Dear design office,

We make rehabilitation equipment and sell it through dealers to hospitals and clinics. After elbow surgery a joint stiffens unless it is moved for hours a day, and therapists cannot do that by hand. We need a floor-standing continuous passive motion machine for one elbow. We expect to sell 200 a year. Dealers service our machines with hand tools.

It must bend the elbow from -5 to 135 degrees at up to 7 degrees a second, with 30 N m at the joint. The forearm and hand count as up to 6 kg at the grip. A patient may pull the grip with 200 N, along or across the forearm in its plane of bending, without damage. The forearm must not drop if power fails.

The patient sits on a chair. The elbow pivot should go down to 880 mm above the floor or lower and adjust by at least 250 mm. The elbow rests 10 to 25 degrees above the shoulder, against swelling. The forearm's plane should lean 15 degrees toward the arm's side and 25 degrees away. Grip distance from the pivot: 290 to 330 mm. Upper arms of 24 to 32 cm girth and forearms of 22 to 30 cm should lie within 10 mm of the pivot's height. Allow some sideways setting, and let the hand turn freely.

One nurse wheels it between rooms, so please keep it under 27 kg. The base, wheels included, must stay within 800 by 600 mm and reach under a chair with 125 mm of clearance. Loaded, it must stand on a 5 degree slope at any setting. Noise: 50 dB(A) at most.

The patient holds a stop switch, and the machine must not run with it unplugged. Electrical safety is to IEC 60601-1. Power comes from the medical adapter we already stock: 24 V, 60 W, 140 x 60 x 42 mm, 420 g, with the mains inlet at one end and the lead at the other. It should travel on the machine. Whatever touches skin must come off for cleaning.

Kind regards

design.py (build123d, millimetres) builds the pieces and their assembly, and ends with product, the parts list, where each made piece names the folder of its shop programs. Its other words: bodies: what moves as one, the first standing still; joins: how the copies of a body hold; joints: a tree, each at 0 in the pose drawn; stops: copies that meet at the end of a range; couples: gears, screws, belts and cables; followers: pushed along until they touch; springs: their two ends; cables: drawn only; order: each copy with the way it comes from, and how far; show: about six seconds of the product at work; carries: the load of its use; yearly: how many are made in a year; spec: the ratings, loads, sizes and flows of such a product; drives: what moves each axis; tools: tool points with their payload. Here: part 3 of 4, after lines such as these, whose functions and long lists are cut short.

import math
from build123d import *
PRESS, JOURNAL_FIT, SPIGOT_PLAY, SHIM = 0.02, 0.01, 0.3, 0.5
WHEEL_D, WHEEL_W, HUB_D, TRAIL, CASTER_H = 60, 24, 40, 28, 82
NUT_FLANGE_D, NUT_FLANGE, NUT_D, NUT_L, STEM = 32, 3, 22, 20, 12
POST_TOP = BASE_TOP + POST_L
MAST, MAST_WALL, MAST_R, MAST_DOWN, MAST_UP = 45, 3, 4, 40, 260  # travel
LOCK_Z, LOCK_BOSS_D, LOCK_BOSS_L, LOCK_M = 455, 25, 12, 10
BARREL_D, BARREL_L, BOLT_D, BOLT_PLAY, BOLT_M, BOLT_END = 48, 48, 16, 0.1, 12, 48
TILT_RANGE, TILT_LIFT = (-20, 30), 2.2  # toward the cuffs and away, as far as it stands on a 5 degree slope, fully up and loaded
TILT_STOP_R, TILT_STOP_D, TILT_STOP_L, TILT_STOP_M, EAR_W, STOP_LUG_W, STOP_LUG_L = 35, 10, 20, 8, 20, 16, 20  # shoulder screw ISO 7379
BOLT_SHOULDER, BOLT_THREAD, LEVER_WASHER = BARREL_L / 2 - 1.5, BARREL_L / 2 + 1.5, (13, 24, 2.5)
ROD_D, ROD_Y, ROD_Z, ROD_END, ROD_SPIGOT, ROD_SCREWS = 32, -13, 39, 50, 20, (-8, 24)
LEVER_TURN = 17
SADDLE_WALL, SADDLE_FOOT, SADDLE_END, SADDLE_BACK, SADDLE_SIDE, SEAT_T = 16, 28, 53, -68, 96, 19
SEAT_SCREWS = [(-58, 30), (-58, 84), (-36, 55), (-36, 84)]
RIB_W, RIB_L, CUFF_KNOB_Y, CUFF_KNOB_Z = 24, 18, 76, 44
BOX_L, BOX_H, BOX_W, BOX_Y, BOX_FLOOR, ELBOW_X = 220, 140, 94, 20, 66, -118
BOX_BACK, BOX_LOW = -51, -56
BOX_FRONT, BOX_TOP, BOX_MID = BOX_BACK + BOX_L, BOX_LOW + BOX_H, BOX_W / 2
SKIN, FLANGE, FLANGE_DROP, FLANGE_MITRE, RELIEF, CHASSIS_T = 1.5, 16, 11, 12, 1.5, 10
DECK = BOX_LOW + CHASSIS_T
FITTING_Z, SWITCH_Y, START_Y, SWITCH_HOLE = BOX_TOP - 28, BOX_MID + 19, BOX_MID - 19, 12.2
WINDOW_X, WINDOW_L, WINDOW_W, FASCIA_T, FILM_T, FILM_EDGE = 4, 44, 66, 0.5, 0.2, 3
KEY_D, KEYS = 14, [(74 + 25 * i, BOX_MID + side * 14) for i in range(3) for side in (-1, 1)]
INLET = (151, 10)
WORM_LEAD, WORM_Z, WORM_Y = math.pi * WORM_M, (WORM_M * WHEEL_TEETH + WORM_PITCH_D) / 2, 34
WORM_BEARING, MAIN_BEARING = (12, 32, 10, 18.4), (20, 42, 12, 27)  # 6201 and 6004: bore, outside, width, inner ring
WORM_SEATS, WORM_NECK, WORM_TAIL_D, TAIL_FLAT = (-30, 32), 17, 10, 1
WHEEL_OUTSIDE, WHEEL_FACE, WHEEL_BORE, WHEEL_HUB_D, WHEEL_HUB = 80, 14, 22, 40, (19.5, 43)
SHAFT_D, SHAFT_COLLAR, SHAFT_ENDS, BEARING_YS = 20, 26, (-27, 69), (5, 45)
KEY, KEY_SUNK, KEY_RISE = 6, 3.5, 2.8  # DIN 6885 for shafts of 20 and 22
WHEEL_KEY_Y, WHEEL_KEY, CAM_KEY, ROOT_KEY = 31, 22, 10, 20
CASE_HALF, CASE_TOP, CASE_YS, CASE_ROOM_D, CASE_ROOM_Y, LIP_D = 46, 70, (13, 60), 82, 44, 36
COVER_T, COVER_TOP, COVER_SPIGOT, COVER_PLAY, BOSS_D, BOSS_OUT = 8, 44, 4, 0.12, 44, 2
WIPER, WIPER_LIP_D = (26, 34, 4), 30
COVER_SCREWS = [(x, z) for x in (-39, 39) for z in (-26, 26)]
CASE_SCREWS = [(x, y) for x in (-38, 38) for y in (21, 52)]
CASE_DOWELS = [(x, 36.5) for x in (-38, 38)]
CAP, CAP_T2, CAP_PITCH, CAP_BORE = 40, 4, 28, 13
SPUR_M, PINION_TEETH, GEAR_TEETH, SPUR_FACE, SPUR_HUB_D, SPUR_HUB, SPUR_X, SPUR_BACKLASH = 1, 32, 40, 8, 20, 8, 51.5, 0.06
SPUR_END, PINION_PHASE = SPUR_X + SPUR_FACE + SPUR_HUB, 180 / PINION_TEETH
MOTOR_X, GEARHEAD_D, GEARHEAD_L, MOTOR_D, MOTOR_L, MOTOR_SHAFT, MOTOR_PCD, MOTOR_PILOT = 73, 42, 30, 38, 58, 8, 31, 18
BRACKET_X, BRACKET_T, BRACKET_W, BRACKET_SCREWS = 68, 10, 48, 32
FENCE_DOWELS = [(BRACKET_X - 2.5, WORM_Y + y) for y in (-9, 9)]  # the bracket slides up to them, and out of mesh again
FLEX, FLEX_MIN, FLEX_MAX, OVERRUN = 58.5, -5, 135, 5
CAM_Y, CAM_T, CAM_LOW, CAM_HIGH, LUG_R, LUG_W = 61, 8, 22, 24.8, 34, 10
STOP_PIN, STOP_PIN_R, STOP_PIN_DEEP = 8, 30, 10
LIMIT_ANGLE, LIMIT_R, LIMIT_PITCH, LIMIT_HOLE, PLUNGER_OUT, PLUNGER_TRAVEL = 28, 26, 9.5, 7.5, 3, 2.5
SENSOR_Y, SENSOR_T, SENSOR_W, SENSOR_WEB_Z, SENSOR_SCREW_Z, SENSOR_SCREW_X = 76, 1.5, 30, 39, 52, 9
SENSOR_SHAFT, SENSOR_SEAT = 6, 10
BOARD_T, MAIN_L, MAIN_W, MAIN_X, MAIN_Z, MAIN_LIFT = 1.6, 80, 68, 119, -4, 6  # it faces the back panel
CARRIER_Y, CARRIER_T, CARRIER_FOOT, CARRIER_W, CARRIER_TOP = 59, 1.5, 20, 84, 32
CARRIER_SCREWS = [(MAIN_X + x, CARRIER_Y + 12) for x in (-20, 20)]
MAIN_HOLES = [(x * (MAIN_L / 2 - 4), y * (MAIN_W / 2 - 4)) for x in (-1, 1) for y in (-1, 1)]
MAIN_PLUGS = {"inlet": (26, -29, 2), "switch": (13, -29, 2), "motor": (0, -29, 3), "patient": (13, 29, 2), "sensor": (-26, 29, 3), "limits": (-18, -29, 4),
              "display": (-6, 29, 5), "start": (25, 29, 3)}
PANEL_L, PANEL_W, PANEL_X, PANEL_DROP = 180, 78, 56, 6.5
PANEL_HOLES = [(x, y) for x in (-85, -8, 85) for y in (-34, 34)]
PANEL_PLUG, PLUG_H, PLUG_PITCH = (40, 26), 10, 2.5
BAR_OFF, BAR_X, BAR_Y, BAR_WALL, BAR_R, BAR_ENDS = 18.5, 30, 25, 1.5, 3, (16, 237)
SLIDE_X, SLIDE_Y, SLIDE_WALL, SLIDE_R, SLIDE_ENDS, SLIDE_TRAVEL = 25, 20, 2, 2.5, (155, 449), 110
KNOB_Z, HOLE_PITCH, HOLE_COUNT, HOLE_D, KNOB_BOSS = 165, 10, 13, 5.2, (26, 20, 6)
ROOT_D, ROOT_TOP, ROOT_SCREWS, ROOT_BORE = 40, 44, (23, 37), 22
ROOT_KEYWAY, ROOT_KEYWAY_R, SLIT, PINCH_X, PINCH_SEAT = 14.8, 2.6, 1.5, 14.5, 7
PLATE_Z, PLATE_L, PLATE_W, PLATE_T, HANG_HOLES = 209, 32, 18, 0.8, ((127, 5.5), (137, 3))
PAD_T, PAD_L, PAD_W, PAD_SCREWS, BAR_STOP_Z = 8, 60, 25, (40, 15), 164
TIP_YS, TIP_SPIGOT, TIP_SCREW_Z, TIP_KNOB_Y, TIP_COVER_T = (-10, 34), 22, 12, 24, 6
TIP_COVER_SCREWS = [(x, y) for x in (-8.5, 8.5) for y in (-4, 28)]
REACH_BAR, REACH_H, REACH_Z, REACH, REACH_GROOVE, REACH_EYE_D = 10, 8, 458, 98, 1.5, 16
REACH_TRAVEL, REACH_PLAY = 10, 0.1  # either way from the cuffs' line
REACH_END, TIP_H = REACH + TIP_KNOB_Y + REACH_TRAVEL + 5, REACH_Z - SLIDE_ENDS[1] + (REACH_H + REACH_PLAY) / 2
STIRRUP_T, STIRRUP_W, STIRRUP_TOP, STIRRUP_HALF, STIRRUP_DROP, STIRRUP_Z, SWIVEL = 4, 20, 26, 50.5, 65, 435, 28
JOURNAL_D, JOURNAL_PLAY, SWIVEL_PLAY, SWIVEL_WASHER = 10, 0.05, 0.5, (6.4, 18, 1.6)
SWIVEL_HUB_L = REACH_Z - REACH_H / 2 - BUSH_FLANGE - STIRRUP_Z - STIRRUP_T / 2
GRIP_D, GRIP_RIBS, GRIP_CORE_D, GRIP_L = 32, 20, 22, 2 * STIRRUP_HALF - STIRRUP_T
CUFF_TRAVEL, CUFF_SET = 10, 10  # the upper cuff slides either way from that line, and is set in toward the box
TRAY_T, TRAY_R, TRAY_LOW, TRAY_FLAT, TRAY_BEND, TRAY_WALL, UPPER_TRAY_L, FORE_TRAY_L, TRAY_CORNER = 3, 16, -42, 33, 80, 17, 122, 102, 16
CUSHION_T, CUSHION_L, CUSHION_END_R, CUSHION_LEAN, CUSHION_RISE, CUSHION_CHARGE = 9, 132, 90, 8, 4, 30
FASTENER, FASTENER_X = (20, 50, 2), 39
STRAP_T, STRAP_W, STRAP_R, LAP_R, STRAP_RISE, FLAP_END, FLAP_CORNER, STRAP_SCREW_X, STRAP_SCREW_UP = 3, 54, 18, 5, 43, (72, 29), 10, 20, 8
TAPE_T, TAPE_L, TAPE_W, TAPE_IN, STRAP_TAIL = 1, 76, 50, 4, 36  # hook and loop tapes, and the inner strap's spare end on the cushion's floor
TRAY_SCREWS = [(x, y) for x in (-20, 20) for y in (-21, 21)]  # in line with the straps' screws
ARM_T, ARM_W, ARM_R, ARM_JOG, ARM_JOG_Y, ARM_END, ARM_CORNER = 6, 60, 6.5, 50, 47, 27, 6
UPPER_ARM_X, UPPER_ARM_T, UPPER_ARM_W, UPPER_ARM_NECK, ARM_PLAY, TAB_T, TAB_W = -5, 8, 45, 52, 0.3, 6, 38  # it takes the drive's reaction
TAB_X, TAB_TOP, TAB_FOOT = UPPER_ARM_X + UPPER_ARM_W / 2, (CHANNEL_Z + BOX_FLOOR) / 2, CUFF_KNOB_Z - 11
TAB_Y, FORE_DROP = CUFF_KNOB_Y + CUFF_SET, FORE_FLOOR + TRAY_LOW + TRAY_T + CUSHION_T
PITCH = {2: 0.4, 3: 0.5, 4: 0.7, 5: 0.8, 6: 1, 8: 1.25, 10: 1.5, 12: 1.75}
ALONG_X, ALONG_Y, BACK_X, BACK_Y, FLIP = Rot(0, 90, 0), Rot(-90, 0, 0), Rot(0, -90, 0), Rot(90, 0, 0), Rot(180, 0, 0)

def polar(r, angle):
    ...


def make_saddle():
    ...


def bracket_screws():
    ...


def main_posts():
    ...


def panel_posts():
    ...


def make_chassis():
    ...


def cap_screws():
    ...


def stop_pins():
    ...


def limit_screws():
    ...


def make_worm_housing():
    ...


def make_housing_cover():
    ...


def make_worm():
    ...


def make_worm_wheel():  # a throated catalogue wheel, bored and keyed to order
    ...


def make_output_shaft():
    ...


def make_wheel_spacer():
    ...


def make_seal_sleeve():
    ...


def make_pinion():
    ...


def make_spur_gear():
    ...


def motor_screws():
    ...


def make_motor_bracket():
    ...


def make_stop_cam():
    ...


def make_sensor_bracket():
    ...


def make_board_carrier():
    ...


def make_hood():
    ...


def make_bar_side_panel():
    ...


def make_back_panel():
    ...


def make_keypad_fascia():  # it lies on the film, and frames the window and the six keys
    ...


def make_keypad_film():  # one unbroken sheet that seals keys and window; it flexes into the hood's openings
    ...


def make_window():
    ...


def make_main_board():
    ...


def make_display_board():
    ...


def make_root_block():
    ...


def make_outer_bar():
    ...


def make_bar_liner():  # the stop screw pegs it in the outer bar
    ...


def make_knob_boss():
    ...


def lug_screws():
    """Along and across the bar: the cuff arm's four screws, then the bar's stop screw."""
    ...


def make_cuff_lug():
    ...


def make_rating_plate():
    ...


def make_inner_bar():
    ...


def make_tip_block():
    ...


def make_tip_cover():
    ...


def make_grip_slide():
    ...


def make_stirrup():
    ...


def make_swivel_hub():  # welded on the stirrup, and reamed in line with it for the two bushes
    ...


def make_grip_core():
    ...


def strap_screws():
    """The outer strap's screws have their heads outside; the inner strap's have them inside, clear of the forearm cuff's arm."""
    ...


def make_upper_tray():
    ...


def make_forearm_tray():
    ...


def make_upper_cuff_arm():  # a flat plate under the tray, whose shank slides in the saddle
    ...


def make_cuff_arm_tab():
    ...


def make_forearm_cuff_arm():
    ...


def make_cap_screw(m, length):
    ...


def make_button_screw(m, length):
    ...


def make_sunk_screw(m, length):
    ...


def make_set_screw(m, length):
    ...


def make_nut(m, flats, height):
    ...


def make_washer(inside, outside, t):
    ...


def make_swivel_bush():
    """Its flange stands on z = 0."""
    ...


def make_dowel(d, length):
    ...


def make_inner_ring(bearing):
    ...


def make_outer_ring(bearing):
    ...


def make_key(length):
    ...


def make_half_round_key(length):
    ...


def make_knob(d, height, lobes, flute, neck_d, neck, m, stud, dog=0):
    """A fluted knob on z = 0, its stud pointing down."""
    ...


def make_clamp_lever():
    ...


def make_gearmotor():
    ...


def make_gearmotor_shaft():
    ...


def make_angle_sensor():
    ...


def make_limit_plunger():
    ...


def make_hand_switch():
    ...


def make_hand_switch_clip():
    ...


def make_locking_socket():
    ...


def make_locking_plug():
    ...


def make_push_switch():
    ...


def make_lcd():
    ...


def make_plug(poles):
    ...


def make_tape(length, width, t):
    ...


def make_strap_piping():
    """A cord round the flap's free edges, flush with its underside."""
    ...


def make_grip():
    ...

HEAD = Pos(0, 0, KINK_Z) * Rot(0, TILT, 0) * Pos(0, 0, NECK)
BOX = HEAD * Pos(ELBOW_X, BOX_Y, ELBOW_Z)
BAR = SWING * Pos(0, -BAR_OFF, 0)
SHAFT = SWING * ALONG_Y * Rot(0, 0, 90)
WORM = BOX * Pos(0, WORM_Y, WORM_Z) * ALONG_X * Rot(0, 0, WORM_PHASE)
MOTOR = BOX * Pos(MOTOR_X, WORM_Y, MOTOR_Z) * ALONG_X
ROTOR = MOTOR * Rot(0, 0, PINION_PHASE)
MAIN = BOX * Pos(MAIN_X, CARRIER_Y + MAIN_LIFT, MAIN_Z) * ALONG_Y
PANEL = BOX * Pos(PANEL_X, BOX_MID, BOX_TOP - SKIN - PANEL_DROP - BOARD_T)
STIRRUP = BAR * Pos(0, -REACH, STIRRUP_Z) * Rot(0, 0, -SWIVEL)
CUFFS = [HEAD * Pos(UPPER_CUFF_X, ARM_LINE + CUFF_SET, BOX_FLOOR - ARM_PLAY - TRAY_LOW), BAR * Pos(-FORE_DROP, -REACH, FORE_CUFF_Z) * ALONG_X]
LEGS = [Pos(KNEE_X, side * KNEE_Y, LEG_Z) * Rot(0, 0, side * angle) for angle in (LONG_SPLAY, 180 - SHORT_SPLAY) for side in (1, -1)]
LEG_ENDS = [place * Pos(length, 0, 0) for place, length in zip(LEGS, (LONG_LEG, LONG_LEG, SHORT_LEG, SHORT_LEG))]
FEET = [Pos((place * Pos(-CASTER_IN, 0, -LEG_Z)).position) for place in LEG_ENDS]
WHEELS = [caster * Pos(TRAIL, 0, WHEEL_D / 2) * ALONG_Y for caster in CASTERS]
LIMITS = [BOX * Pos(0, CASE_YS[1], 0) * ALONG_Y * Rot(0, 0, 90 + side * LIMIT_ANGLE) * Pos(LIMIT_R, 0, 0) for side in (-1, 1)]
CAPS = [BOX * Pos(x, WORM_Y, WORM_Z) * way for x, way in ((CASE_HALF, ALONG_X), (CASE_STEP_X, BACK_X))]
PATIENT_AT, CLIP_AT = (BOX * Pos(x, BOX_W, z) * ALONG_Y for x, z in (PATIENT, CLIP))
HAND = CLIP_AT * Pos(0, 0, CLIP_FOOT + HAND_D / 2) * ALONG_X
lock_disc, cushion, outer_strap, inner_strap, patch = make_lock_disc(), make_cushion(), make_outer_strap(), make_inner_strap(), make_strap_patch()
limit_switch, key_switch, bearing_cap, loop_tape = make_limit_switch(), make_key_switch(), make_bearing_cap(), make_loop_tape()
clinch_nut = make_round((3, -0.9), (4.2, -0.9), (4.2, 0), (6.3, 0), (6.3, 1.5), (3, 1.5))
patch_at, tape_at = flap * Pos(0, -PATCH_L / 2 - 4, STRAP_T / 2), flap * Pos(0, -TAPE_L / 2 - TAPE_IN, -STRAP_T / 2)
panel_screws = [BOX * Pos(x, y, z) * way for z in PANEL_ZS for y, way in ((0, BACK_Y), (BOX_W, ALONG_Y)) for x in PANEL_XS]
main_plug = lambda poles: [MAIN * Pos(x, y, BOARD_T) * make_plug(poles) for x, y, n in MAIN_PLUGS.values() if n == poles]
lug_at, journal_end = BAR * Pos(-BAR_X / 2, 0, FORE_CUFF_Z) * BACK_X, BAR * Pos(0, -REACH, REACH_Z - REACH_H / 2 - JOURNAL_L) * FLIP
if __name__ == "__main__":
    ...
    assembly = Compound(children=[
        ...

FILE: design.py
        HEAD * Pos(BARREL_L / 2, 0, 0) * ALONG_X * make_washer(*LEVER_WASHER),  # Lever washer-1
        HEAD * Pos(BARREL_L / 2 + LEVER_WASHER[2], 0, 0) * ALONG_X * Rot(0, 0, LEVER_TURN) * make_clamp_lever(),  # Clamp lever-1
        HEAD * make_saddle(),  # Saddle-1
        *[HEAD * Pos(x, SADDLE_WALL, ROD_Z) * ALONG_Y * make_cap_screw(8, 30) for x in ROD_SCREWS],  # Rod screw
        *[HEAD * Pos(x, y, BOX_FLOOR - SEAT_T) * FLIP * make_washer(8.4, 16, 1.6) for x, y in SEAT_SCREWS],  # Seat washer
        *[HEAD * Pos(x, y, BOX_FLOOR - SEAT_T - 1.6) * FLIP * make_cap_screw(8, 30) for x, y in SEAT_SCREWS],  # Seat screw
        HEAD * Pos(TAB_X + TAB_T, CUFF_KNOB_Y, CUFF_KNOB_Z) * ALONG_X * make_knob(25, 10, 12, 1.5, 13, 11, 6, 20),  # Cuff knob-1
        BOX * make_chassis(),  # Chassis-1
        BOX * make_worm_housing(),  # Worm housing-1
        *[BOX * Pos(x, y, BOX_LOW) * FLIP * make_sunk_screw(6, 20) for x, y in CASE_SCREWS],  # Housing screw
        *[BOX * Pos(x, y, DECK - 9) * make_dowel(5, 16) for x, y in CASE_DOWELS + FENCE_DOWELS],  # Chassis dowel
        BOX * ALONG_Y * make_housing_cover(),  # Housing cover-1
        *[BOX * Pos(x, CASE_YS[0] - COVER_T, z) * BACK_Y * make_sunk_screw(5, 20) for x, z in COVER_SCREWS],  # Cover screw
        BOX * Pos(0, -BOSS_OUT, 0) * ALONG_Y * make_washer(WIPER[0] - 0.8, WIPER[1] + 0.2, WIPER[2]),  # Wiper ring-1
        WORM * make_worm(),  # Worm-1
        *[WORM * Pos(0, 0, z) * make_inner_ring(WORM_BEARING) for z in (WORM_SEATS[0] - WORM_BEARING[2], WORM_SEATS[1])],  # Worm bearing inner
        *[WORM * Pos(0, 0, z) * make_outer_ring(WORM_BEARING) for z in (WORM_SEATS[0] - WORM_BEARING[2], WORM_SEATS[1])],  # Worm bearing outer
        WORM * Pos(0, 0, WORM_SEATS[1] - SHIM) * make_washer(WORM_BEARING[0] + 0.1, 18, SHIM),  # Worm shim-1
        SHAFT * Pos(0, 0, BEARING_YS[0] + MAIN_BEARING[2]) * make_washer(SHAFT_D + 0.1, SHAFT_COLLAR, SHIM),  # Shaft shim-1
        *[place * bearing_cap for place in CAPS],  # Bearing cap
        *[place * Pos(y - WORM_Y, z - WORM_Z, CAP_T2) * make_sunk_screw(4, 12) for place in CAPS for y, z in cap_screws()],  # Cap screw
        SHAFT * make_output_shaft(),  # Output shaft-1
        SHAFT * Pos(0, 0, WORM_Y) * make_worm_wheel(),  # Worm wheel-1
        SHAFT * Pos(0, 0, WHEEL_HUB[1]) * make_wheel_spacer(),  # Wheel spacer-1
        SHAFT * Pos(WHEEL_BORE / 2 - KEY_SUNK, 0, WHEEL_KEY_Y) * make_key(WHEEL_KEY),  # Key-1
        SHAFT * Pos(SHAFT_D / 2 - KEY_SUNK, 0, SHAFT_ENDS[1]) * make_half_round_key(CAM_KEY),  # Cam key-1
        *[SHAFT * Pos(0, 0, y) * make_inner_ring(MAIN_BEARING) for y in BEARING_YS],  # Main bearing inner
        *[SHAFT * Pos(0, 0, y) * make_outer_ring(MAIN_BEARING) for y in BEARING_YS],  # Main bearing outer
        WORM * Pos(0, 0, SPUR_X) * make_spur_gear(),  # Spur gear-1
        WORM * Pos(WORM_TAIL_D / 2 - TAIL_FLAT + 6, 0, SPUR_END - SPUR_HUB / 2) * ALONG_X * make_set_screw(4, 6),  # Gear set screw-1
        ROTOR * Pos(0, 0, SPUR_X - MOTOR_X) * make_pinion(),  # Pinion-1
        ROTOR * Pos(MOTOR_SHAFT / 2 - TAIL_FLAT + 6, 0, SPUR_END - SPUR_HUB / 2 - MOTOR_X) * ALONG_X * make_set_screw(4, 6),  # Gear set screw-2
        MOTOR * make_gearmotor(),  # Gearmotor-1
        ROTOR * make_gearmotor_shaft(),  # Gearmotor shaft-1
        BOX * make_motor_bracket(),  # Motor bracket-1
        *[BOX * Pos(BRACKET_X, y, z) * BACK_X * make_sunk_screw(4, 12) for y, z in motor_screws()],  # Motor screw
        *[BOX * Pos(x, y, BOX_LOW) * FLIP * make_sunk_screw(5, 20) for x, y in bracket_screws()],  # Bracket screw
        SHAFT * Pos(0, 0, CAM_Y) * make_stop_cam(),  # Stop cam-1
        SHAFT * Pos(SHAFT_D / 2 - KEY_SUNK + KEY + 8, 0, CAM_Y + CAM_T / 2) * ALONG_X * make_set_screw(4, 8),  # Cam set screw-1
        *[BOX * Pos(x, CASE_YS[1] - STOP_PIN_DEEP - 1, z) * ALONG_Y * make_dowel(STOP_PIN, 20) for x, z in stop_pins()],  # Stop pin
        *[place * limit_switch for place in LIMITS],  # Limit switch
        *[place * make_limit_plunger() for place in LIMITS],  # Limit plunger
        *[BOX * Pos(x, CASE_YS[1] + 6.4, z) * ALONG_Y * make_cap_screw(2, 12) for x, z in limit_screws()],  # Switch screw
        SHAFT * Pos(0, SENSOR_SHAFT / 2 + 6, CAM_Y + CAM_T / 2) * ALONG_Y * make_set_screw(3, 6),  # Sensor set screw-1
        BOX * make_sensor_bracket(),  # Sensor bracket-1
        *[BOX * Pos(side * SENSOR_SCREW_X, CASE_YS[1] + SENSOR_T, SENSOR_SCREW_Z) * ALONG_Y * make_cap_screw(3, 6) for side in (-1, 1)],  # Sensor screw
        BOX * Pos(0, SENSOR_Y + SENSOR_T, 0) * ALONG_Y * make_angle_sensor(),  # Angle sensor-1
        SHAFT * Pos(0, 0, SENSOR_Y + SENSOR_T + 6 - 23) * make_dowel(SENSOR_SHAFT, 23),  # Angle sensor shaft-1
        BOX * Pos(0, SENSOR_Y, 0) * BACK_Y * make_nut(10, 14, 2.5),  # Sensor nut-1
        BOX * make_board_carrier(),  # Board carrier-1
        *[BOX * Pos(x, y, DECK + CARRIER_T) * make_button_screw(4, 8) for x, y in CARRIER_SCREWS],  # Carrier screw
        *[BOX * Pos(x, CARRIER_Y, z) * ALONG_Y * make_washer(3, 4.2, MAIN_LIFT) for x, z in main_posts()],  # Board post
        MAIN * make_main_board(),  # Main board-1
        *[MAIN * Pos(x, y, BOARD_T) * make_cap_screw(3, 6) for x, y in MAIN_HOLES],  # Board screw
        *main_plug(2),  # Plug 2-pole
        *main_plug(3),  # Plug 3-pole
        *main_plug(4),  # Plug 4-pole
        *main_plug(5),  # Plug 5-pole
        BOX * Pos(*INLET, BOX_LOW) * FLIP * make_locking_socket(),  # Power socket-1
        BOX * Pos(*INLET, BOX_LOW - 7) * FLIP * make_locking_plug(),  # Power plug-1
        BOX * make_hood(),  # Hood-1
        *[place * Pos(0, 0, -2 * SKIN) * FLIP * clinch_nut for place in panel_screws[4:]],  # Clinch nut
        *[BOX * Pos(x, y, BOX_TOP) * FLIP * make_washer(3, 4.2, SKIN + PANEL_DROP) for x, y in panel_posts()],  # Clinch standoff
        PANEL * make_display_board(),  # Display board-1
        *[PANEL * Pos(x, y, 0) * FLIP * make_button_screw(3, 6) for x, y in PANEL_HOLES],  # Display screw

        PANEL * Pos(*PANEL_PLUG, 0) * FLIP * make_plug(5),  # Plug 5-pole-2
        PANEL * Pos(WINDOW_X - PANEL_X, 0, BOARD_T) * make_lcd(),  # LCD-1
        *[PANEL * Pos(x - PANEL_X, y - BOX_MID, BOARD_T) * key_switch for x, y in KEYS],  # Key switch
        BOX * Pos(WINDOW_X, BOX_MID, BOX_TOP - SKIN) * make_window(),  # Window-1
        BOX * Pos(0, 0, BOX_TOP) * make_keypad_film(),  # Keypad film-1
        BOX * Pos(0, 0, BOX_TOP + FILM_T) * make_keypad_fascia(),  # Keypad fascia-1
        BOX * Pos(BOX_FRONT, SWITCH_Y, FITTING_Z) * ALONG_X * make_push_switch(),  # Stop switch-1
        BOX * Pos(BOX_FRONT - SKIN, SWITCH_Y, FITTING_Z) * BACK_X * make_nut(12, 14, 2.5),  # Stop switch nut-1
        BOX * Pos(BOX_FRONT, START_Y, FITTING_Z) * ALONG_X * make_push_switch(),  # Start switch-1
        BOX * Pos(BOX_FRONT - SKIN, START_Y, FITTING_Z) * BACK_X * make_nut(12, 14, 2.5),  # Start switch nut-1
        PATIENT_AT * make_locking_socket(),  # Patient socket-1
        PATIENT_AT * Pos(0, 0, -SKIN) * FLIP * make_nut(8, 13, 4),  # Socket nut-1
        PATIENT_AT * Pos(0, 0, 7) * make_locking_plug(),  # Patient plug-1
        CLIP_AT * Pos(0, 0, -SKIN) * FLIP * clinch_nut,  # Clinch nut-5
        CLIP_AT * make_hand_switch_clip(),  # Hand switch clip-1
        CLIP_AT * Pos(0, 0, 2) * make_button_screw(3, 6),  # Clip screw-1
        HAND * make_hand_switch(),  # Hand switch-1
        BOX * Pos(0, SKIN, 0) * BACK_Y * make_bar_side_panel(),  # Bar side panel-1
        BOX * Pos(0, BOX_W, 0) * BACK_Y * make_back_panel(),  # Back panel-1
        *[place * make_button_screw(3, 8) for place in panel_screws],  # Panel screw
        SHAFT * Pos(0, 0, BAR_Y / 2 - BAR_OFF) * make_seal_sleeve(),  # Seal sleeve-1
        SHAFT * Pos(0, 0, -BAR_OFF) * make_root_block(),  # Root block-1
        SHAFT * Pos(KEY_SUNK - SHAFT_D / 2, 0, SHAFT_ENDS[0]) * Rot(0, 180, 0) * make_half_round_key(ROOT_KEY),  # Root key-1
        SHAFT * Pos(PINCH_X, PINCH_SEAT, -BAR_OFF) * ALONG_Y * make_cap_screw(6, 16),  # Pinch screw-1
        BAR * make_outer_bar(),  # Outer bar-1
        *[BAR * Pos(0, 0, z) * way * Pos(0, 0, BAR_X / 2) * make_button_screw(5, 12) for way in (ALONG_X, BACK_X) for z in ROOT_SCREWS],  # Root screw
        BAR * Pos(BAR_X / 2, 0, KNOB_Z) * ALONG_X * make_knob_boss(),  # Knob boss-1
        BAR * Pos(SLIDE_X / 2 + 10, 0, KNOB_Z) * ALONG_X * make_knob(30, 10, 7, 3, 14, 3, 8, 10, dog=2),  # Bar knob-1
        BAR * Pos(BAR_X / 2, 0, PLATE_Z) * ALONG_X * make_rating_plate(),  # Rating plate-1
        lug_at * make_cuff_lug(),  # Cuff lug-1
        *[lug_at * Pos(x, y, PAD_T + ARM_T) * make_button_screw(5, 12) for x, y in lug_screws()[:-1]],  # Cuff arm screw
        lug_at * Pos(*lug_screws()[-1], PAD_T + ARM_T) * make_button_screw(5, 20),  # Bar stop screw-1
        BAR * make_bar_liner(),  # Bar liner-1
        BAR * make_inner_bar(),  # Inner bar-1
        BAR * Pos(0, 0, SLIDE_ENDS[1]) * make_tip_block(),  # Tip block-1
        BAR * Pos(0, 0, SLIDE_ENDS[1] + TIP_H) * make_tip_cover(),  # Tip cover-1
        *[BAR * Pos(x, y, SLIDE_ENDS[1] + TIP_H + TIP_COVER_T) * make_sunk_screw(3, 12) for x, y in TIP_COVER_SCREWS],  # Tip cover screw
        BAR * Pos(-SLIDE_X / 2, 0, SLIDE_ENDS[1] - TIP_SCREW_Z) * BACK_X * make_button_screw(5, 10),  # Tip screw-1
        BAR * Pos(0, -REACH, REACH_Z) * make_grip_slide(),  # Grip slide-1
        BAR * Pos(0, TIP_KNOB_Y, REACH_Z - REACH_H / 2 + REACH_GROOVE - 8) * FLIP * make_knob(22, 8, 12, 1.2, 18, 9, 5, 8),  # Grip knob-1
        STIRRUP * make_stirrup(),  # Stirrup-1
        STIRRUP * Pos(0, 0, STIRRUP_T / 2) * make_swivel_hub(),  # Swivel hub-1
        *[STIRRUP * way * Pos(0, 0, STIRRUP_T / 2 + lift) * make_swivel_bush() for way, lift in ((Pos(), SWIVEL_HUB_L), (FLIP, 0))],  # Swivel bush
        journal_end * make_washer(*SWIVEL_WASHER),  # Swivel washer-1
        journal_end * Pos(0, 0, SWIVEL_WASHER[2]) * make_button_screw(6, 12),  # Swivel screw-1
        STIRRUP * Pos(0, 0, -STIRRUP_DROP) * ALONG_Y * make_grip_core(),  # Grip core-1
        STIRRUP * Pos(0, 0, -STIRRUP_DROP) * ALONG_Y * make_grip(),  # Grip-1
        *[STIRRUP * Pos(0, 0, -STIRRUP_DROP) * way * Pos(0, 0, GRIP_L / 2 + STIRRUP_T) * make_button_screw(6, 16) for way in (ALONG_Y, BACK_Y)],  # Grip screw
        CUFFS[0] * Pos(0, 0, TRAY_LOW - UPPER_ARM_T) * make_upper_cuff_arm(),  # Upper cuff arm-1
        HEAD * Pos(TAB_X, TAB_Y, CUFF_KNOB_Z) * Location(Plane.YZ) * make_cuff_arm_tab(),  # Cuff arm tab-1
        CUFFS[1] * make_forearm_cuff_arm(),  # Forearm cuff arm-1
        CUFFS[0] * make_upper_tray(),  # Upper tray-1
        CUFFS[1] * make_forearm_tray(),  # Forearm tray-1
        *[cuff * Pos(x, y, TRAY_LOW + TRAY_T) * make_button_screw(5, 8) for cuff in CUFFS for x, y in TRAY_SCREWS],  # Tray screw
        *[cuff * cushion for cuff in CUFFS],  # Cushion
        *[cuff * Pos(side * FASTENER_X, 0, TRAY_LOW + TRAY_T) * FLIP * make_tape(*FASTENER) for cuff in CUFFS for side in (-1, 1)],  # Cushion fastener
        *[cuff * outer_strap for cuff in CUFFS],  # Outer strap
        *[cuff * inner_strap for cuff in CUFFS],  # Inner strap
        *[cuff * patch_at * patch for cuff in CUFFS],  # Strap patch
        *[cuff * make_strap_piping() for cuff in CUFFS],  # Strap piping
        *[cuff * tape_at * make_tape(TAPE_W, TAPE_L, TAPE_T) for cuff in CUFFS],  # Hook tape
        *[cuff * loop_tape for cuff in CUFFS],  # Loop tape
        *[cuff * place * make_button_screw(4, 10) for cuff in CUFFS for place in strap_screws()],  # Strap screw
        *[cuff * place * Pos(0, 0, -STRAP_T - TRAY_T) * FLIP * make_nut(4, 7, 3.2) for cuff in CUFFS for place in strap_screws()],  # Strap nut
    ])


def at(frame, x=0, y=0, z=0):
    return [round(v, 3) for v in (frame * Pos(x, y, z)).position]


def way(frame, x=0, y=0, z=0):
    return [round(v, 5) for v in ((frame * Pos(x, y, z)).position - frame.position).normalized()]


def copies(name, count, first=1):
    return [f"{name}-{k}" for k in range(first, first + count)]


def made(material, finish, **more):
    return {"material": material, "finish": finish, **more}


def bought(name, finish, **more):
    return {"bought": name, "finish": finish, **more}


def thread(male, m, start, end, pitch=None):
    return {"male": male, "d": m, "pitch": pitch or PITCH[m], "from": list(start), "to": list(end)}


def put(names, direction, travel, **more):
    return {"put": [names] if isinstance(names, str) else names, "from": list(direction), "travel": travel, **more}


def group(name, first, *steps):
    return {"group": name, "steps": [{"put": [first] if isinstance(first, str) else first}, *steps]}


def lead(d, finish, plug, rise, *corners, aside=0):
    """A lead inside the box: out from its plug on the main board, then round these corners at three and a half diameters."""
    x, y, z = MAIN_X + MAIN_PLUGS[plug][0] + aside, CARRIER_Y + MAIN_LIFT + BOARD_T + PLUG_H, MAIN_Z - MAIN_PLUGS[plug][1]
    runs = FilletPolyline((x, y, z), (x, y + rise, z), *corners, radius=3.5 * d).wire().order_edges()
    places = [(run, k / 2) for run in runs for k in (0, 1)] + [(runs[-1], 1)]
    return {"d": d, "finish": finish, "through": [["head", at(BOX, *(run @ t)), way(BOX, *(run % t))] for run, t in places]}


PALE, BLUE, BRIGHT, BLACK, HIDE = "#a9d3ea paint", "#24489c paint", "stainless steel", "black plastic", "#26282b plastic"
S235, INOX, ALU = "mild steel S235", "stainless steel 304", "aluminium 6061-T6"
MADE = {
    "Spine": made(S235, PALE), "Long leg left": made(S235, PALE), "Long leg right": made(S235, PALE), "Short leg left": made(S235, PALE), "Short leg right": made(S235, PALE),
    "Caster nut": made(S235, PALE), "Outer column": made(S235, PALE), "Lock boss": made(S235, PALE), "Adapter holder": made("steel DC01", PALE),
    "Collar": made("acetal (POM)", "#a7a8ac plastic"), "Slider": made("acetal (POM)", "white plastic"),
    "Inner column": made(INOX, BRIGHT), "Neck": made(INOX, BRIGHT), "Tilt barrel": made(INOX, BRIGHT), "Tilt link": made(INOX, BRIGHT), "Carrier rod": made(INOX, BRIGHT),
    "Stop lug": made(INOX, BRIGHT), "Tilt bolt": made(INOX, BRIGHT, threads=[thread(True, BOLT_M, (0, 0, BOLT_THREAD), (0, 0, BOLT_END))]),
    "Lock disc": made("steel C45", "blackened steel"), "Parting spring": made("spring steel", "blackened steel"), "Saddle": made(ALU, "aluminium"), "Chassis": made(ALU, "aluminium"),
    "Worm housing": made(ALU, "aluminium"), "Housing cover": made(ALU, "aluminium"), "Bearing cap": made(ALU, "aluminium"), "Motor bracket": made(ALU, "aluminium"),
    "Worm": made("alloy steel 42CrMo4", "steel"), "Output shaft": made("alloy steel 42CrMo4", "steel"),
    "Wheel spacer": made(INOX, BRIGHT), "Seal sleeve": made(INOX, BRIGHT), "Spur gear": made("brass C360", "brass"), "Pinion": made("steel C45", "blackened steel"),
    "Stop cam": made("steel C45", "blackened steel"), "Sensor bracket": made(INOX, BRIGHT), "Board carrier": made("galvanised steel DX51D", "zinc steel"),
    "Main board": made("FR4", "green plastic"), "Display board": made("FR4", "green plastic"),
    "Hood": made(INOX, BRIGHT), "Bar side panel": made(INOX, BRIGHT), "Back panel": made(INOX, BRIGHT), "Window": made("acrylic", "clear"),
    "Keypad fascia": made("PET", "white plastic"), "Keypad film": made("PET", "clear"),
    "Root block": made("stainless steel 303", BRIGHT), "Outer bar": made(S235, BLUE), "Knob boss": made(S235, BLUE), "Cuff lug": made(S235, BLUE),
    "Rating plate": made("aluminium 5052-H32", "aluminium"), "Bar liner": made("acetal (POM)", BLACK), "Inner bar": made(S235, BLUE),
    "Tip block": made("stainless steel 303", BRIGHT), "Tip cover": made("stainless steel 303", BRIGHT), "Grip slide": made("alloy steel 42CrMo4", "chrome"),
    "Stirrup": made(INOX, BRIGHT), "Swivel hub": made(INOX, BRIGHT), "Grip core": made(ALU, "aluminium"),
    "Upper cuff arm": made("stainless steel 1.4462", BRIGHT), "Cuff arm tab": made(INOX, BRIGHT), "Forearm cuff arm": made(INOX, BRIGHT),
    "Upper tray": made("aluminium 5052-H32", "black paint"), "Forearm tray": made("aluminium 5052-H32", "black paint"),
    "Cushion": made("foam", HIDE), "Outer strap": made("leather", HIDE), "Inner strap": made("leather", HIDE), "Strap patch": made("leather", "#34363a plastic"),
}
STANDARD = {
    "Collar screw": "ISO7380 M3x8", "Slider screw": "ISO10642 M3x10", "Column stop pin": "ISO2338 6x55", "Gas spring pin": "ISO2338 8x45", "Gas spring nut": "ISO4032 M8",
    "Lever washer": "ISO7089 M12", "Rod screw": "ISO4762 M8x30", "Seat screw": "ISO4762 M8x30", "Seat washer": "ISO7089 M8",
    "Housing screw": "ISO10642 M6x20", "Chassis dowel": "ISO2338 5x16", "Cover screw": "ISO10642 M5x20", "Cap screw": "ISO10642 M4x12", "Motor screw": "ISO10642 M4x12",
    "Bracket screw": "ISO10642 M5x20", "Gear set screw": "ISO4026 M4x6", "Cam set screw": "ISO4026 M4x8", "Sensor set screw": "ISO4026 M3x6", "Stop pin": "ISO2338 8x20", "Switch screw": "ISO4762 M2x12",
    "Worm bearing inner": "BEARING 6201", "Worm bearing outer": "BEARING 6201", "Main bearing inner": "BEARING 6004", "Main bearing outer": "BEARING 6004",
    "Sensor screw": "ISO4762 M3x6", "Carrier screw": "ISO7380 M4x8", "Board post": "STANDOFF M3x6", "Board screw": "ISO4762 M3x6",
    "Display screw": "ISO7380 M3x6", "Clip screw": "ISO7380 M3x6",
    # The socket's thin nut has the fine thread of ISO 8675 and the sizes of ISO 4035
    "Socket nut": "ISO4035 M8x1", "Panel screw": "ISO7380 M3x8", "Pinch screw": "ISO4762 M6x16",
    "Root screw": "ISO7380 M5x12", "Cuff arm screw": "ISO7380 M5x12", "Bar stop screw": "ISO7380 M5x20", "Tip screw": "ISO7380 M5x10", "Swivel screw": "ISO7380 M6x12",
    "Tip cover screw": "ISO10642 M3x12", "Grip screw": "ISO7380 M6x16", "Tray screw": "ISO7380 M5x8", "Strap screw": "ISO7380 M4x10", "Strap nut": "ISO4032 M4",
}
CASTER = "swivel caster 60 mm with brake, M12 stem, 50 kg"
GAS_SPRING = "gas spring 120 N, 22/10, 350 stroke, 780 long"
GEARMOTOR = "brushed DC gear motor 24 V 25 W 3000 rpm, 40:1 spur gearhead, 1.8 N m"
LIMIT = "subminiature limit switch 30 V 3 A, normally closed, 1 mm pretravel of 2.5"
SENSOR = "conductive plastic potentiometer 5k, 22 mm, 340 deg"
SOCKET_THREADS, PLUG_THREADS = [thread(True, 8, (0, 0, 0), (0, 0, -8), 1), thread(True, 8, (0, 0, 2), (0, 0, 7), 0.75)], [thread(False, 8, (0, 0, -4.5), (0, 0, 0), 0.75)]
BOUGHT = {
    "End cap": bought("ribbed tube plug 60 x 25", BLACK, material="HDPE"),
    "Caster stem": bought(CASTER, "zinc steel", grams=75, threads=[thread(True, STEM, (0, 0, CASTER_H), (0, 0, CASTER_H + 18))]),
    "Caster fork": bought(CASTER, "zinc steel", grams=190), "Caster pedal": bought(CASTER, "zinc steel", grams=35),
    "Caster hub": bought(CASTER, "#c9b23a plastic", material="PA6", grams=40), "Caster tyre": bought(CASTER, "#2e2f33 plastic", material="TPU", grams=40),
    "Column knob": bought("star knob 40, M10 x 26 stud with brass pad", BLACK, grams=45, threads=[thread(True, LOCK_M, (0, 0, 0), (0, 0, -26))]),
    "Cuff knob": bought("knurled knob 25, M6 x 20 stud", BLACK, grams=14, threads=[thread(True, 6, (0, 0, 0), (0, 0, -20))]),
    "Bar knob": bought("star knob 30, M8 x 10 stud with dog point", BLACK, grams=20, threads=[thread(True, 8, (0, 0, 0), (0, 0, -10))]),
    "Grip knob": bought("knurled knob 22, M5 x 8 stud", BLACK, grams=9, threads=[thread(True, 5, (0, 0, 0), (0, 0, -8))]),
    "Clamp lever": bought("adjustable clamp lever 90, M12 female", "black paint", material="zinc", grams=190, threads=[thread(False, BOLT_M, (0, 0, 0), (0, 0, 26))]),
    "Disc pin": bought("slotted spring pin ISO 8752 5 x 10, 5.5 across when free", "blackened steel", material="spring steel"),
    "Tilt bush": bought("wrapped plain bush ISO 3547, 16 x 18 x 30, PTFE-lined", "zinc steel", material="mild steel S235"),
    "Tilt stop screw": bought("shoulder screw ISO 7379 10 x 20, M8, class 12.9", "blackened steel", material="alloy steel 42CrMo4", threads=[thread(True, TILT_STOP_M, (0, 0, -TILT_STOP_L), (0, 0, -TILT_STOP_L - 13))]),
    "Power adapter": bought("medical power adapter 100-240 V to 24 V 60 W, class II, fused", BLACK, grams=420),
    "Power plug": bought("locking DC plug 5.5 x 2.1 with screw ring, 24 V 5 A", BLACK, grams=6, threads=PLUG_THREADS),
    "Power socket": bought("locking DC panel socket 5.5 x 2.1, insulating body, 24 V 5 A", BLACK, material="PA6", grams=3, threads=SOCKET_THREADS),
    "Patient socket": bought("keyed 2-pole panel socket 8 mm, screw-locking, insulating body, no break contact, 30 V 1 A", BLACK, material="PA6", grams=3, threads=SOCKET_THREADS),
    "Patient plug": bought("keyed 2-pole plug 8 mm with screw ring, 30 V 1 A", BLACK, grams=6, threads=PLUG_THREADS),
    "Hand switch": bought("patient's hand switch, normally closed, 30 V 1 A, with 1.3 m spiral lead", "white plastic", grams=35),
    "Hand switch clip": bought("plastic spring clip for 22 round", BLACK, material="PA6"),
    "Gas spring tube": bought(GAS_SPRING, "black paint", grams=300),
    "Gas spring rod": bought(GAS_SPRING, "chrome", grams=280, threads=[thread(True, 8, (0, 0, -1), (0, 0, -15))]),
    # Clinch parts of the hardened kind that is made for stainless sheet
    "Clinch nut": bought("CLINCH M3", BRIGHT, material="stainless steel 420"), "Clinch standoff": bought("STANDOFF M3x8", BRIGHT, material="stainless steel 420"),
    "Wiper ring": bought("wiper ring 26 x 34 x 4", "black rubber", material="rubber NBR"),
    # Shims are chosen from the measured depth of each housing, for 0.02 to 0.08 of end float
    "Worm shim": bought("shim ring DIN 988 12 x 18 x 0.5", "steel", material="spring steel"), "Shaft shim": bought("shim ring 20 x 26 x 0.5", "steel", material="spring steel"),
    # Line contact: about 245 MPa on the flanks at 30 N m (DIN 3996), where this bronze bears 425
    "Worm wheel": bought("throated worm wheel, module 1.5, 50 teeth, one start right hand, 50 centres, CuSn12, bore 22 with keyway", "bronze", material="phosphor bronze"),
    **{name: bought(f"parallel key DIN 6885 {form} 6 x 6 x {length}", "steel", material="steel C45") for name, form, length in (("Key", "A", WHEEL_KEY), ("Cam key", "AB", CAM_KEY), ("Root key", "AB", ROOT_KEY))},
    "Gearmotor": bought(GEARMOTOR, "zinc steel", grams=480, threads=[thread(False, 4, (*p, 0), (*p, 9)) for p in (polar(MOTOR_PCD / 2, 45 + 90 * k) for k in range(4))]),
    "Gearmotor shaft": bought(GEARMOTOR, "steel", grams=13),
    "Limit switch": bought(LIMIT, BLACK, grams=2), "Limit plunger": bought(LIMIT, "red plastic", grams=0.1),
    "Angle sensor": bought(SENSOR, "#2a4fa0 plastic", grams=18, threads=[thread(True, 10, (0, 0, 0), (0, 0, -7), 0.75)]), "Angle sensor shaft": bought(SENSOR, "steel", grams=5),
    "Sensor nut": bought("panel nut M10 x 0.75", "brass", threads=[thread(False, 10, (0, 0, 0), (0, 0, 2.5), 0.75)]),
    **{f"Plug {n}-pole": bought(f"keyed header and plug, JST XH {n}-pole, 3 A", "white plastic", grams=1) for n in (2, 3, 4, 5)},
    "LCD": bought("LCD module 128 x 64, I2C, 5 V, with backlight", "#8fa3c0 plastic", grams=30),
    "Key switch": bought("tactile switch 12 x 12 with round cap, 12 V 50 mA", "#7fa6d8 plastic", grams=2),
    "Stop switch": bought("latching push switch 12 mm, 36 V 3 A", BRIGHT, grams=10, threads=[thread(True, 12, (0, 0, 0), (0, 0, -10), 0.75)]),
    "Start switch": bought("momentary push switch 12 mm, normally open, 36 V 3 A", BRIGHT, grams=10, threads=[thread(True, 12, (0, 0, 0), (0, 0, -10), 0.75)]),
    **{f"{name} switch nut": bought("panel nut M12 x 0.75", "brass", threads=[thread(False, 12, (0, 0, 0), (0, 0, 2.5), 0.75)]) for name in ("Stop", "Start")},
    "Cushion fastener": bought("pair of self-adhesive hook and loop strips 20 x 50", BLACK, material="fabric"),
    "Strap piping": bought("leather piping cord 4.5", "#3a3c40 plastic", material="leather"),
    **{f"{side} tape": bought(f"{side.lower()} tape 50 wide, sew-on", BLACK, material="fabric") for side in ("Hook", "Loop")},
    "Swivel bush": bought("flanged sintered bronze bush ISO 2795, 10 x 13 x 10, oiled", "bronze", material="sintered bronze"),
    "Swivel washer": bought("large washer ISO 7093, 6.4 x 18 x 1.6, 300 HV", "zinc steel", material="steel C45"),
    "Grip": bought("flanged handle grip for 22 tube, 96 long", "#35373b plastic", material="rubber"),
}

ABOVE, BELOW = (0, 0, 1), (0, 0, -1)
FORE, AFT, TOP, UNDER, LEFT, RIGHT = way(HEAD, x=1), way(HEAD, x=-1), way(HEAD, z=1), way(HEAD, z=-1), [0, -1, 0], [0, 1, 0]
OUT, IN, FACE, REAR = way(BAR, z=1), way(BAR, z=-1), way(BAR, x=1), way(BAR, x=-1)
LEG_NAMES = ["Long leg left-1", "Long leg right-1", "Short leg left-1", "Short leg right-1"]
MAIN_PLUG_NAMES = [*copies("Plug 2-pole", 3), *copies("Plug 3-pole", 3), "Plug 4-pole-1", "Plug 5-pole-1"]
STRAP_WAYS = [way(cuff * place, z=1) for cuff in CUFFS for place in strap_screws()]


def cuff_parts(k, tray_name, arm_name):
    return [tray_name, arm_name, f"Cushion-{k}", f"Outer strap-{k}", f"Inner strap-{k}", f"Strap patch-{k}", f"Strap piping-{k}", f"Hook tape-{k}", f"Loop tape-{k}",
            *copies("Cushion fastener", 2, 2 * k - 1), *copies("Tray screw", 4, 4 * k - 3), *copies("Strap screw", 4, 4 * k - 3), *copies("Strap nut", 4, 4 * k - 3)]


def cuff_joins(k, tray_name):
    return [[f"Loop tape-{k}", f"Inner strap-{k}", "sew"], *[[f"{trim}-{k}", f"Outer strap-{k}", "sew"] for trim in ("Strap patch", "Strap piping", "Hook tape")],
            *[[strip, name, "glue"] for strip in copies("Cushion fastener", 2, 2 * k - 1) for name in (f"Cushion-{k}", tray_name)]]


def cuff_steps(k, tray_name, arm_name):
    cuff = CUFFS[k - 1]
    return group(f"cuff {k}", tray_name, put(arm_name, way(cuff, z=-1), 20), put(copies("Tray screw", 4, 4 * k - 3), way(cuff, z=1), 20),
                 put(copies("Strap nut", 2, 4 * k - 3), [-v for v in STRAP_WAYS[4 * k - 4]], 15),
                 group(f"lap {k}", f"Inner strap-{k}", put(f"Loop tape-{k}", way(cuff, x=1), 60)), put(f"@lap {k}", way(cuff, x=1), 100),
                 group(f"strap {k}", f"Outer strap-{k}", put(f"Strap patch-{k}", way(cuff, z=1), 10), put(f"Strap piping-{k}", way(cuff, y=-1, z=1), 20),
                       put(f"Hook tape-{k}", way(cuff, z=-1), 10)),
                 put(f"@strap {k}", way(cuff, y=-1, z=0.5), 60),
                 put(copies("Strap screw", 2, 4 * k - 3), STRAP_WAYS[4 * k - 4], 15),
                 put(copies("Strap nut", 2, 4 * k - 1), way(cuff, x=1), 60), put(copies("Strap screw", 2, 4 * k - 1), STRAP_WAYS[4 * k - 2], 15),
                 group(f"pad {k}", f"Cushion-{k}", put(copies("Cushion fastener", 2, 2 * k - 1), way(cuff, z=-1), 10)), put(f"@pad {k}", way(cuff, x=1), CUSHION_L + 10))


BODIES = {
    "base": ["Spine-1"],
    **{f"fork {k}": [f"Caster fork-{k}", f"Caster pedal-{k}"] for k in range(1, 5)},
    **{f"wheel {k}": [f"Caster hub-{k}", f"Caster tyre-{k}"] for k in range(1, 5)},
    "column": ["Inner column-1", "Slider-1", *copies("Slider screw", 2), "Column stop pin-1", "Gas spring tube-1", "Gas spring pin-1", "Neck-1", "Tilt barrel-1",
               "Stop lug-1", "Tilt stop screw-1", "Lock disc-1", *copies("Disc pin", 2), "Tilt bush-1", "Parting spring-1"],
    "head": ["Tilt link-1", "Tilt bolt-1", "Carrier rod-1", "Lock disc-2", *copies("Disc pin", 2, 3), "Saddle-1", *copies("Rod screw", 2), *copies("Seat screw", 4), *copies("Seat washer", 4), "Cuff knob-1",
             "Chassis-1", "Worm housing-1", *copies("Housing screw", 4), *copies("Chassis dowel", 4), "Housing cover-1", *copies("Cover screw", 4), "Wiper ring-1",
             *copies("Worm bearing outer", 2), *copies("Main bearing outer", 2), *copies("Bearing cap", 2), *copies("Cap screw", 8), "Gearmotor-1", "Motor bracket-1", *copies("Motor screw", 4),
             *copies("Bracket screw", 2), *copies("Stop pin", 2), *copies("Limit switch", 2), *copies("Switch screw", 4), "Sensor bracket-1", *copies("Sensor screw", 2), "Angle sensor-1",
             "Sensor nut-1", "Board carrier-1", *copies("Carrier screw", 2), *copies("Board post", 4), "Main board-1", *copies("Board screw", 4), *MAIN_PLUG_NAMES, "Plug 5-pole-2", "Power socket-1",
             "Power plug-1", "Hood-1", *copies("Clinch nut", 5), *copies("Clinch standoff", 6), "Display board-1", *copies("Display screw", 6), "LCD-1", *copies("Key switch", 6), "Window-1",
             "Keypad fascia-1", "Keypad film-1", "Stop switch-1", "Stop switch nut-1", "Start switch-1", "Start switch nut-1", "Bar side panel-1", "Back panel-1", *copies("Panel screw", 8),
             "Patient socket-1", "Socket nut-1", "Patient plug-1", "Hand switch clip-1", "Clip screw-1", "Hand switch-1"],
    "lever": ["Clamp lever-1", "Lever washer-1"],
    "upper cuff": [*cuff_parts(1, "Upper tray-1", "Upper cuff arm-1"), "Cuff arm tab-1"],
    **{f"plunger {k}": [f"Limit plunger-{k}"] for k in (1, 2)},
    "rotor": ["Gearmotor shaft-1", "Pinion-1", "Gear set screw-2"],
    "worm": ["Worm-1", "Worm shim-1", *copies("Worm bearing inner", 2), "Spur gear-1", "Gear set screw-1"],
    "bar": ["Output shaft-1", "Shaft shim-1", "Worm wheel-1", "Wheel spacer-1", "Key-1", "Cam key-1", *copies("Main bearing inner", 2), "Stop cam-1", "Cam set screw-1", "Sensor set screw-1",
            "Angle sensor shaft-1", "Seal sleeve-1", "Root block-1", "Root key-1", "Pinch screw-1", "Outer bar-1", *copies("Root screw", 4), "Knob boss-1", "Rating plate-1", "Cuff lug-1",
            *copies("Cuff arm screw", 4), "Bar stop screw-1", "Bar liner-1", *cuff_parts(2, "Forearm tray-1", "Forearm cuff arm-1")],
    "bar knob": ["Bar knob-1"],
    "inner bar": ["Inner bar-1", "Tip block-1", "Tip cover-1", *copies("Tip cover screw", 4), "Tip screw-1", "Grip knob-1"],
    "grip slide": ["Grip slide-1", "Swivel washer-1", "Swivel screw-1"],
    "grip": ["Stirrup-1", "Swivel hub-1", *copies("Swivel bush", 2), "Grip core-1", "Grip-1", *copies("Grip screw", 2)],
}

# Set screws, the tilt stop screw, and the screws of drive, bar and grip go in with medium thread lock; the worm housing is packed with grease
JOINS = [
    *[["Spine-1", name, "weld"] for name in LEG_NAMES[:2]], *[[a, b, "weld"] for a, b in zip(LEG_NAMES[:2], LEG_NAMES[2:])],  # MIG
    *[[f"Caster nut-{k}", name, "weld"] for k, name in enumerate(LEG_NAMES, 1)], *[[f"End cap-{k}", name, "press"] for k, name in enumerate(LEG_NAMES, 1)],
    ["Outer column-1", "Spine-1", "weld"], ["Lock boss-1", "Outer column-1", "weld"], ["Adapter holder-1", "Outer column-1", "weld"], ["Power adapter-1", "Adapter holder-1", "rests"],
    ["Inner column-1", "Neck-1", "weld"], ["Neck-1", "Tilt barrel-1", "weld"], ["Tilt link-1", "Tilt bolt-1", "weld"], ["Tilt link-1", "Carrier rod-1", "weld"],  # TIG
    ["Stop lug-1", "Tilt barrel-1", "weld"], ["Cuff arm tab-1", "Upper cuff arm-1", "weld"],  # TIG, the tab along its top and ends only, with 2209 filler for the duplex arm
    ["Gas spring pin-1", "Inner column-1", "press"], ["Column stop pin-1", "Inner column-1", "press"], ["Tilt bush-1", "Tilt barrel-1", "press"],
    *[[pin, name, "press"] for pin in copies("Disc pin", 2) for name in ("Tilt barrel-1", "Lock disc-1")],
    *[[pin, name, "press"] for pin in copies("Disc pin", 2, 3) for name in ("Tilt link-1", "Lock disc-2")],
    *[[pin, "Chassis-1", "press"] for pin in copies("Chassis dowel", 4)], *[[pin, "Worm housing-1", "press"] for pin in copies("Stop pin", 2)],
    *[[name, "Worm-1", "press"] for name in copies("Worm bearing inner", 2)], *[[name, "Output shaft-1", "press"] for name in copies("Main bearing inner", 2)],
    ["Seal sleeve-1", "Output shaft-1", "glue"],  # retaining compound, which also seals it
    ["Worm wheel-1", "Output shaft-1", "press"], ["Root block-1", "Output shaft-1", "clamp"],
    ["Wiper ring-1", "Housing cover-1", "press"],
    *[[name, "Main board-1", "solder"] for name in MAIN_PLUG_NAMES],
    *[[name, "Display board-1", "solder"] for name in ["Plug 5-pole-2", "LCD-1", *copies("Key switch", 6)]],
    *[[name, "Hood-1", "press"] for name in copies("Clinch nut", 4) + copies("Clinch standoff", 6)], *[[name, "Board carrier-1", "press"] for name in copies("Board post", 4)],  # clinched
    ["Clinch nut-5", "Back panel-1", "press"], ["Hand switch-1", "Hand switch clip-1", "clamp"],
    ["Keypad film-1", "Hood-1", "glue"], ["Keypad fascia-1", "Keypad film-1", "glue"], ["Window-1", "Keypad film-1", "glue"],
    ["Knob boss-1", "Outer bar-1", "weld"], ["Cuff lug-1", "Outer bar-1", "weld"], ["Rating plate-1", "Outer bar-1", "glue"], ["Grip-1", "Grip core-1", "press"],
    ["Swivel hub-1", "Stirrup-1", "weld"], *[[name, "Swivel hub-1", "press"] for name in copies("Swivel bush", 2)],
    *cuff_joins(1, "Upper tray-1"), *cuff_joins(2, "Forearm tray-1"),
]

LEVER_OPEN, KNOB_OPEN = math.ceil(360 * TILT_LIFT / PITCH[BOLT_M]), 900
CUFF_RANGE = [side * CUFF_TRAVEL - CUFF_SET for side in (-1, 1)]
JOINTS = [
    *[{"name": f"swivel {k}", "type": "hinge", "on": "base", "moves": f"fork {k}", "at": at(foot, z=CASTER_H), "axis": ABOVE} for k, foot in enumerate(FEET, 1)],
    *[{"name": f"wheel {k}", "type": "hinge", "on": f"fork {k}", "moves": f"wheel {k}", "at": at(wheel), "axis": way(wheel, z=1)} for k, wheel in enumerate(WHEELS, 1)],
    {"name": "height", "type": "slide", "on": "base", "moves": "column", "at": [0, 0, POST_TOP], "axis": ABOVE, "range": [-MAST_DOWN, MAST_UP], "holds_by": ["Column knob-1", "Inner column-1"]},
    # With the lever open the teeth stand clear, and the head turns in the hand between its two stops
    {"name": "tilt", "type": "turn-slide", "on": "column", "moves": "head", "at": at(HEAD), "axis": AFT, "range": {"slide": [0, TILT_LIFT], "turn": list(TILT_RANGE)},
     "after": {"lever": LEVER_OPEN, "tilt.slide": TILT_LIFT}, "holds_by": ["Lock disc-1", "Lock disc-2"]},
    {"name": "lever", "type": "screw", "on": "head", "moves": "lever", "at": at(HEAD, BARREL_L / 2), "axis": FORE, "pitch": PITCH[BOLT_M], "range": [0, 4500], "comes_out": True},
    {"name": "cuff offset", "type": "slide", "on": "head", "moves": "upper cuff", "at": at(HEAD, UPPER_ARM_X, CUFF_KNOB_Y, BOX_FLOOR), "axis": RIGHT, "range": CUFF_RANGE,
     "holds_by": ["Cuff knob-1", "Cuff arm tab-1"]},
    # The controller ends this range; behind it the limit switches break the motor's line, and 5 degrees out the cam's lug meets the stop pins
    {"name": "elbow", "type": "hinge", "on": "head", "moves": "bar", "at": at(BOX), "axis": RIGHT, "range": [FLEX_MIN - FLEX, FLEX_MAX - FLEX]},
    {"name": "worm", "type": "hinge", "on": "head", "moves": "worm", "at": at(WORM), "axis": FORE},
    {"name": "rotor", "type": "hinge", "on": "head", "moves": "rotor", "at": at(MOTOR), "axis": FORE},
    *[{"name": f"limit {k}", "type": "slide", "on": "head", "moves": f"plunger {k}", "at": at(place, z=3.2), "axis": way(place, x=1), "range": [0, PLUNGER_TRAVEL]} for k, place in enumerate(LIMITS, 1)],
    {"name": "bar knob", "type": "screw", "on": "bar", "moves": "bar knob", "at": at(BAR, BAR_X / 2, 0, KNOB_Z), "axis": FACE, "pitch": PITCH[8], "range": [0, 3200], "comes_out": True},
    {"name": "bar length", "type": "slide", "on": "bar", "moves": "inner bar", "at": at(BAR, z=KNOB_Z), "axis": OUT, "range": [-SLIDE_TRAVEL, 0], "after": {"bar knob": KNOB_OPEN},
     "holds_by": ["Bar knob-1", "Inner bar-1"]},
    {"name": "grip offset", "type": "slide", "on": "inner bar", "moves": "grip slide", "at": at(BAR, z=REACH_Z), "axis": RIGHT, "range": [-REACH_TRAVEL, REACH_TRAVEL],
     "holds_by": ["Grip knob-1", "Grip slide-1"]},
    {"name": "grip swivel", "type": "hinge", "on": "grip slide", "moves": "grip", "at": at(STIRRUP), "axis": OUT, "holds_by": "hand"},
]

ORDER = [
    {"put": ["Spine-1"]},
    *[put(name, way(place, x=1) if "Short" in name else (0, math.copysign(1, place.position.Y), 0), 40) for name, place in zip(LEG_NAMES, LEGS)],
    put(copies("Caster nut", 4), BELOW, 30),
    group("post", "Outer column-1", put("Lock boss-1", (-1, 0, 0), 15), put("Adapter holder-1", LEFT, 20)), put("@post", ABOVE, 30),
    *[put(f"End cap-{k}", way(end, x=1), 20) for k, end in enumerate(LEG_ENDS, 1)],
    *[put([f"Caster {part}-{k}" for part in ("stem", "fork", "pedal", "hub", "tyre")], BELOW, 30) for k in range(1, 5)],
    group("mast", "Inner column-1", put("Neck-1", TOP, 20), put("Tilt barrel-1", TOP, 30), put("Stop lug-1", RIGHT, 15), put("Collar-1", BELOW, 420),
          put("Column stop pin-1", LEFT, 60), put("Slider-1", BELOW, 40), put("Slider screw-1", (1, 0, 0), 15), put("Slider screw-2", (-1, 0, 0), 15),
          put(["Gas spring tube-1", "Gas spring rod-1"], BELOW, 490), put("Gas spring pin-1", LEFT, 50)),
    put("@mast", ABOVE, 450), put("Collar screw-1", (1, 0, 0), 15), put("Collar screw-2", (-1, 0, 0), 15), put("Gas spring nut-1", BELOW, 30), put("Column knob-1", (-1, 0, 0), 35),
    put("Tilt bush-1", AFT, 50), put(copies("Disc pin", 2), AFT, 20), put("Lock disc-1", AFT, 20), put("Parting spring-1", AFT, 25),
    group("carrier", "Tilt link-1", put("Tilt bolt-1", AFT, 95), put("Carrier rod-1", FORE, 25), put(copies("Disc pin", 2, 3), FORE, 80), put("Lock disc-2", FORE, 90)),

    put("@carrier", AFT, 85), put("Tilt stop screw-1", AFT, 35), put("Lever washer-1", FORE, 30), put("Clamp lever-1", FORE, 30),
    put("Saddle-1", RIGHT, 30), put(copies("Rod screw", 2), RIGHT, 35),
    group("cuff arm", "Upper cuff arm-1", put("Cuff arm tab-1", FORE, 10)), cuff_steps(1, "Upper tray-1", "@cuff arm"), put("@cuff 1", TOP, 60), put("Cuff knob-1", FORE, 30),
    group("box", "Chassis-1", put(copies("Chassis dowel", 4), TOP, 20), put("Power socket-1", UNDER, 20),
          group("gearbox", "Worm housing-1", put(copies("Stop pin", 2), RIGHT, 20),
                group("shaft set", "Output shaft-1", put("Key-1", IN, 15), put("Worm wheel-1", RIGHT, 55), put("Wheel spacer-1", RIGHT, 30),
                      put(["Main bearing inner-2", "Main bearing outer-2"], RIGHT, 30), put("Shaft shim-1", LEFT, 50),
                      put(["Main bearing inner-1", "Main bearing outer-1"], LEFT, 50), put("Cam key-1", IN, 15)),
                put("@shaft set", LEFT, 65), put("Housing cover-1", LEFT, 50), put(copies("Cover screw", 4), LEFT, 25), put("Seal sleeve-1", LEFT, 35), put("Wiper ring-1", LEFT, 30),
                group("worm set", "Worm-1", put("Worm shim-1", FORE, 40), put(["Worm bearing inner-2", "Worm bearing outer-2"], FORE, 40)),
                put("@worm set", FORE, 19 * WORM_LEAD, lead=WORM_LEAD, at=at(WORM)), put("Bearing cap-1", FORE, 30), put(copies("Cap screw", 4), FORE, 20),
                put(["Worm bearing inner-1", "Worm bearing outer-1"], AFT, 20), put("Bearing cap-2", AFT, 10), put(copies("Cap screw", 4, 5), AFT, 20),
                put("Stop cam-1", RIGHT, 20), put("Cam set screw-1", IN, 15),
                *[put([f"Limit switch-{k}", f"Limit plunger-{k}"], RIGHT, 15) for k in (1, 2)], put(copies("Switch screw", 4), RIGHT, 20),
                group("sensor", "Sensor bracket-1", put(["Angle sensor-1", "Angle sensor shaft-1"], RIGHT, 25), put("Sensor nut-1", LEFT, 20)),
                put("@sensor", RIGHT, 20), put(copies("Sensor screw", 2), RIGHT, 15), put("Sensor set screw-1", way(SHAFT, y=1), 25),
                put("Spur gear-1", FORE, 25), put("Gear set screw-1", way(WORM, x=1), 10)),
          put("@gearbox", TOP, 20), put(copies("Housing screw", 4), UNDER, 25),
          group("board carrier", "Board carrier-1", put(copies("Board post", 4), LEFT, 10)), put("@board carrier", TOP, 10), put(copies("Carrier screw", 2), TOP, 12),
          group("controller", "Main board-1", put(MAIN_PLUG_NAMES, RIGHT, 10)), put("@controller", RIGHT, 15), put(copies("Board screw", 4), RIGHT, 12),
          group("motor", "Motor bracket-1", put(["Gearmotor-1", "Gearmotor shaft-1"], FORE, 35), put(copies("Motor screw", 4), AFT, 20), put("Pinion-1", AFT, 25), put("Gear set screw-2", way(ROTOR, x=1), 10)),
          put("@motor", FORE, 25), put(copies("Bracket screw", 2), UNDER, 25),
          group("top", "Hood-1", *[{"put": copies("Clinch nut", 2, first), "path": [[0, dy, 0], [130 * v for v in UNDER]]} for first, dy in ((1, 10), (3, -10))], put(copies("Clinch standoff", 6), TOP, 12),
                group("display", "Display board-1", put(["LCD-1", *copies("Key switch", 6)], TOP, 10), put("Plug 5-pole-2", UNDER, 10)),
                put("@display", UNDER, 140), put(copies("Display screw", 6), UNDER, 12), put("Window-1", TOP, 10), put("Keypad film-1", TOP, 10), put("Keypad fascia-1", TOP, 10),
                put(["Stop switch-1", "Start switch-1"], FORE, 30), put(["Stop switch nut-1", "Start switch nut-1"], AFT, 25)),
          group("back", "Back panel-1", put("Clinch nut-5", LEFT, 10), put("Patient socket-1", RIGHT, 20), put("Socket nut-1", LEFT, 20), put("Hand switch clip-1", RIGHT, 10), put("Clip screw-1", RIGHT, 35)),
          put("@top", TOP, 150), put("Bar side panel-1", LEFT, 35), put("@back", RIGHT, 20),
          put([f"Panel screw-{k}" for k in (1, 2, 5, 6)], LEFT, 12), put([f"Panel screw-{k}" for k in (3, 4, 7, 8)], RIGHT, 12)),
    put("@box", TOP, 30), put(copies("Seat washer", 4), UNDER, 10), put(copies("Seat screw", 4), UNDER, 33),
    group("bar set", "Outer bar-1", put("Knob boss-1", FACE, 10), put("Cuff lug-1", REAR, 10), put("Rating plate-1", FACE, 10), put("Root block-1", IN, 40),
          put(copies("Root screw", 2), FACE, 18), put(copies("Root screw", 2, 3), REAR, 18)),
    put("Root key-1", OUT, 15), put("@bar set", LEFT, 30), put("Pinch screw-1", REAR, 25),
    put("Bar liner-1", OUT, 95), put("Inner bar-1", OUT, 90), put("Bar knob-1", FACE, 18), put("Tip block-1", OUT, 30), put("Tip screw-1", REAR, 15),
    put("Tip cover-1", OUT, 10), put(copies("Tip cover screw", 4), OUT, 15),
    cuff_steps(2, "Forearm tray-1", "Forearm cuff arm-1"), put("@cuff 2", LEFT, 50), put([*copies("Cuff arm screw", 4), "Bar stop screw-1"], REAR, 25),
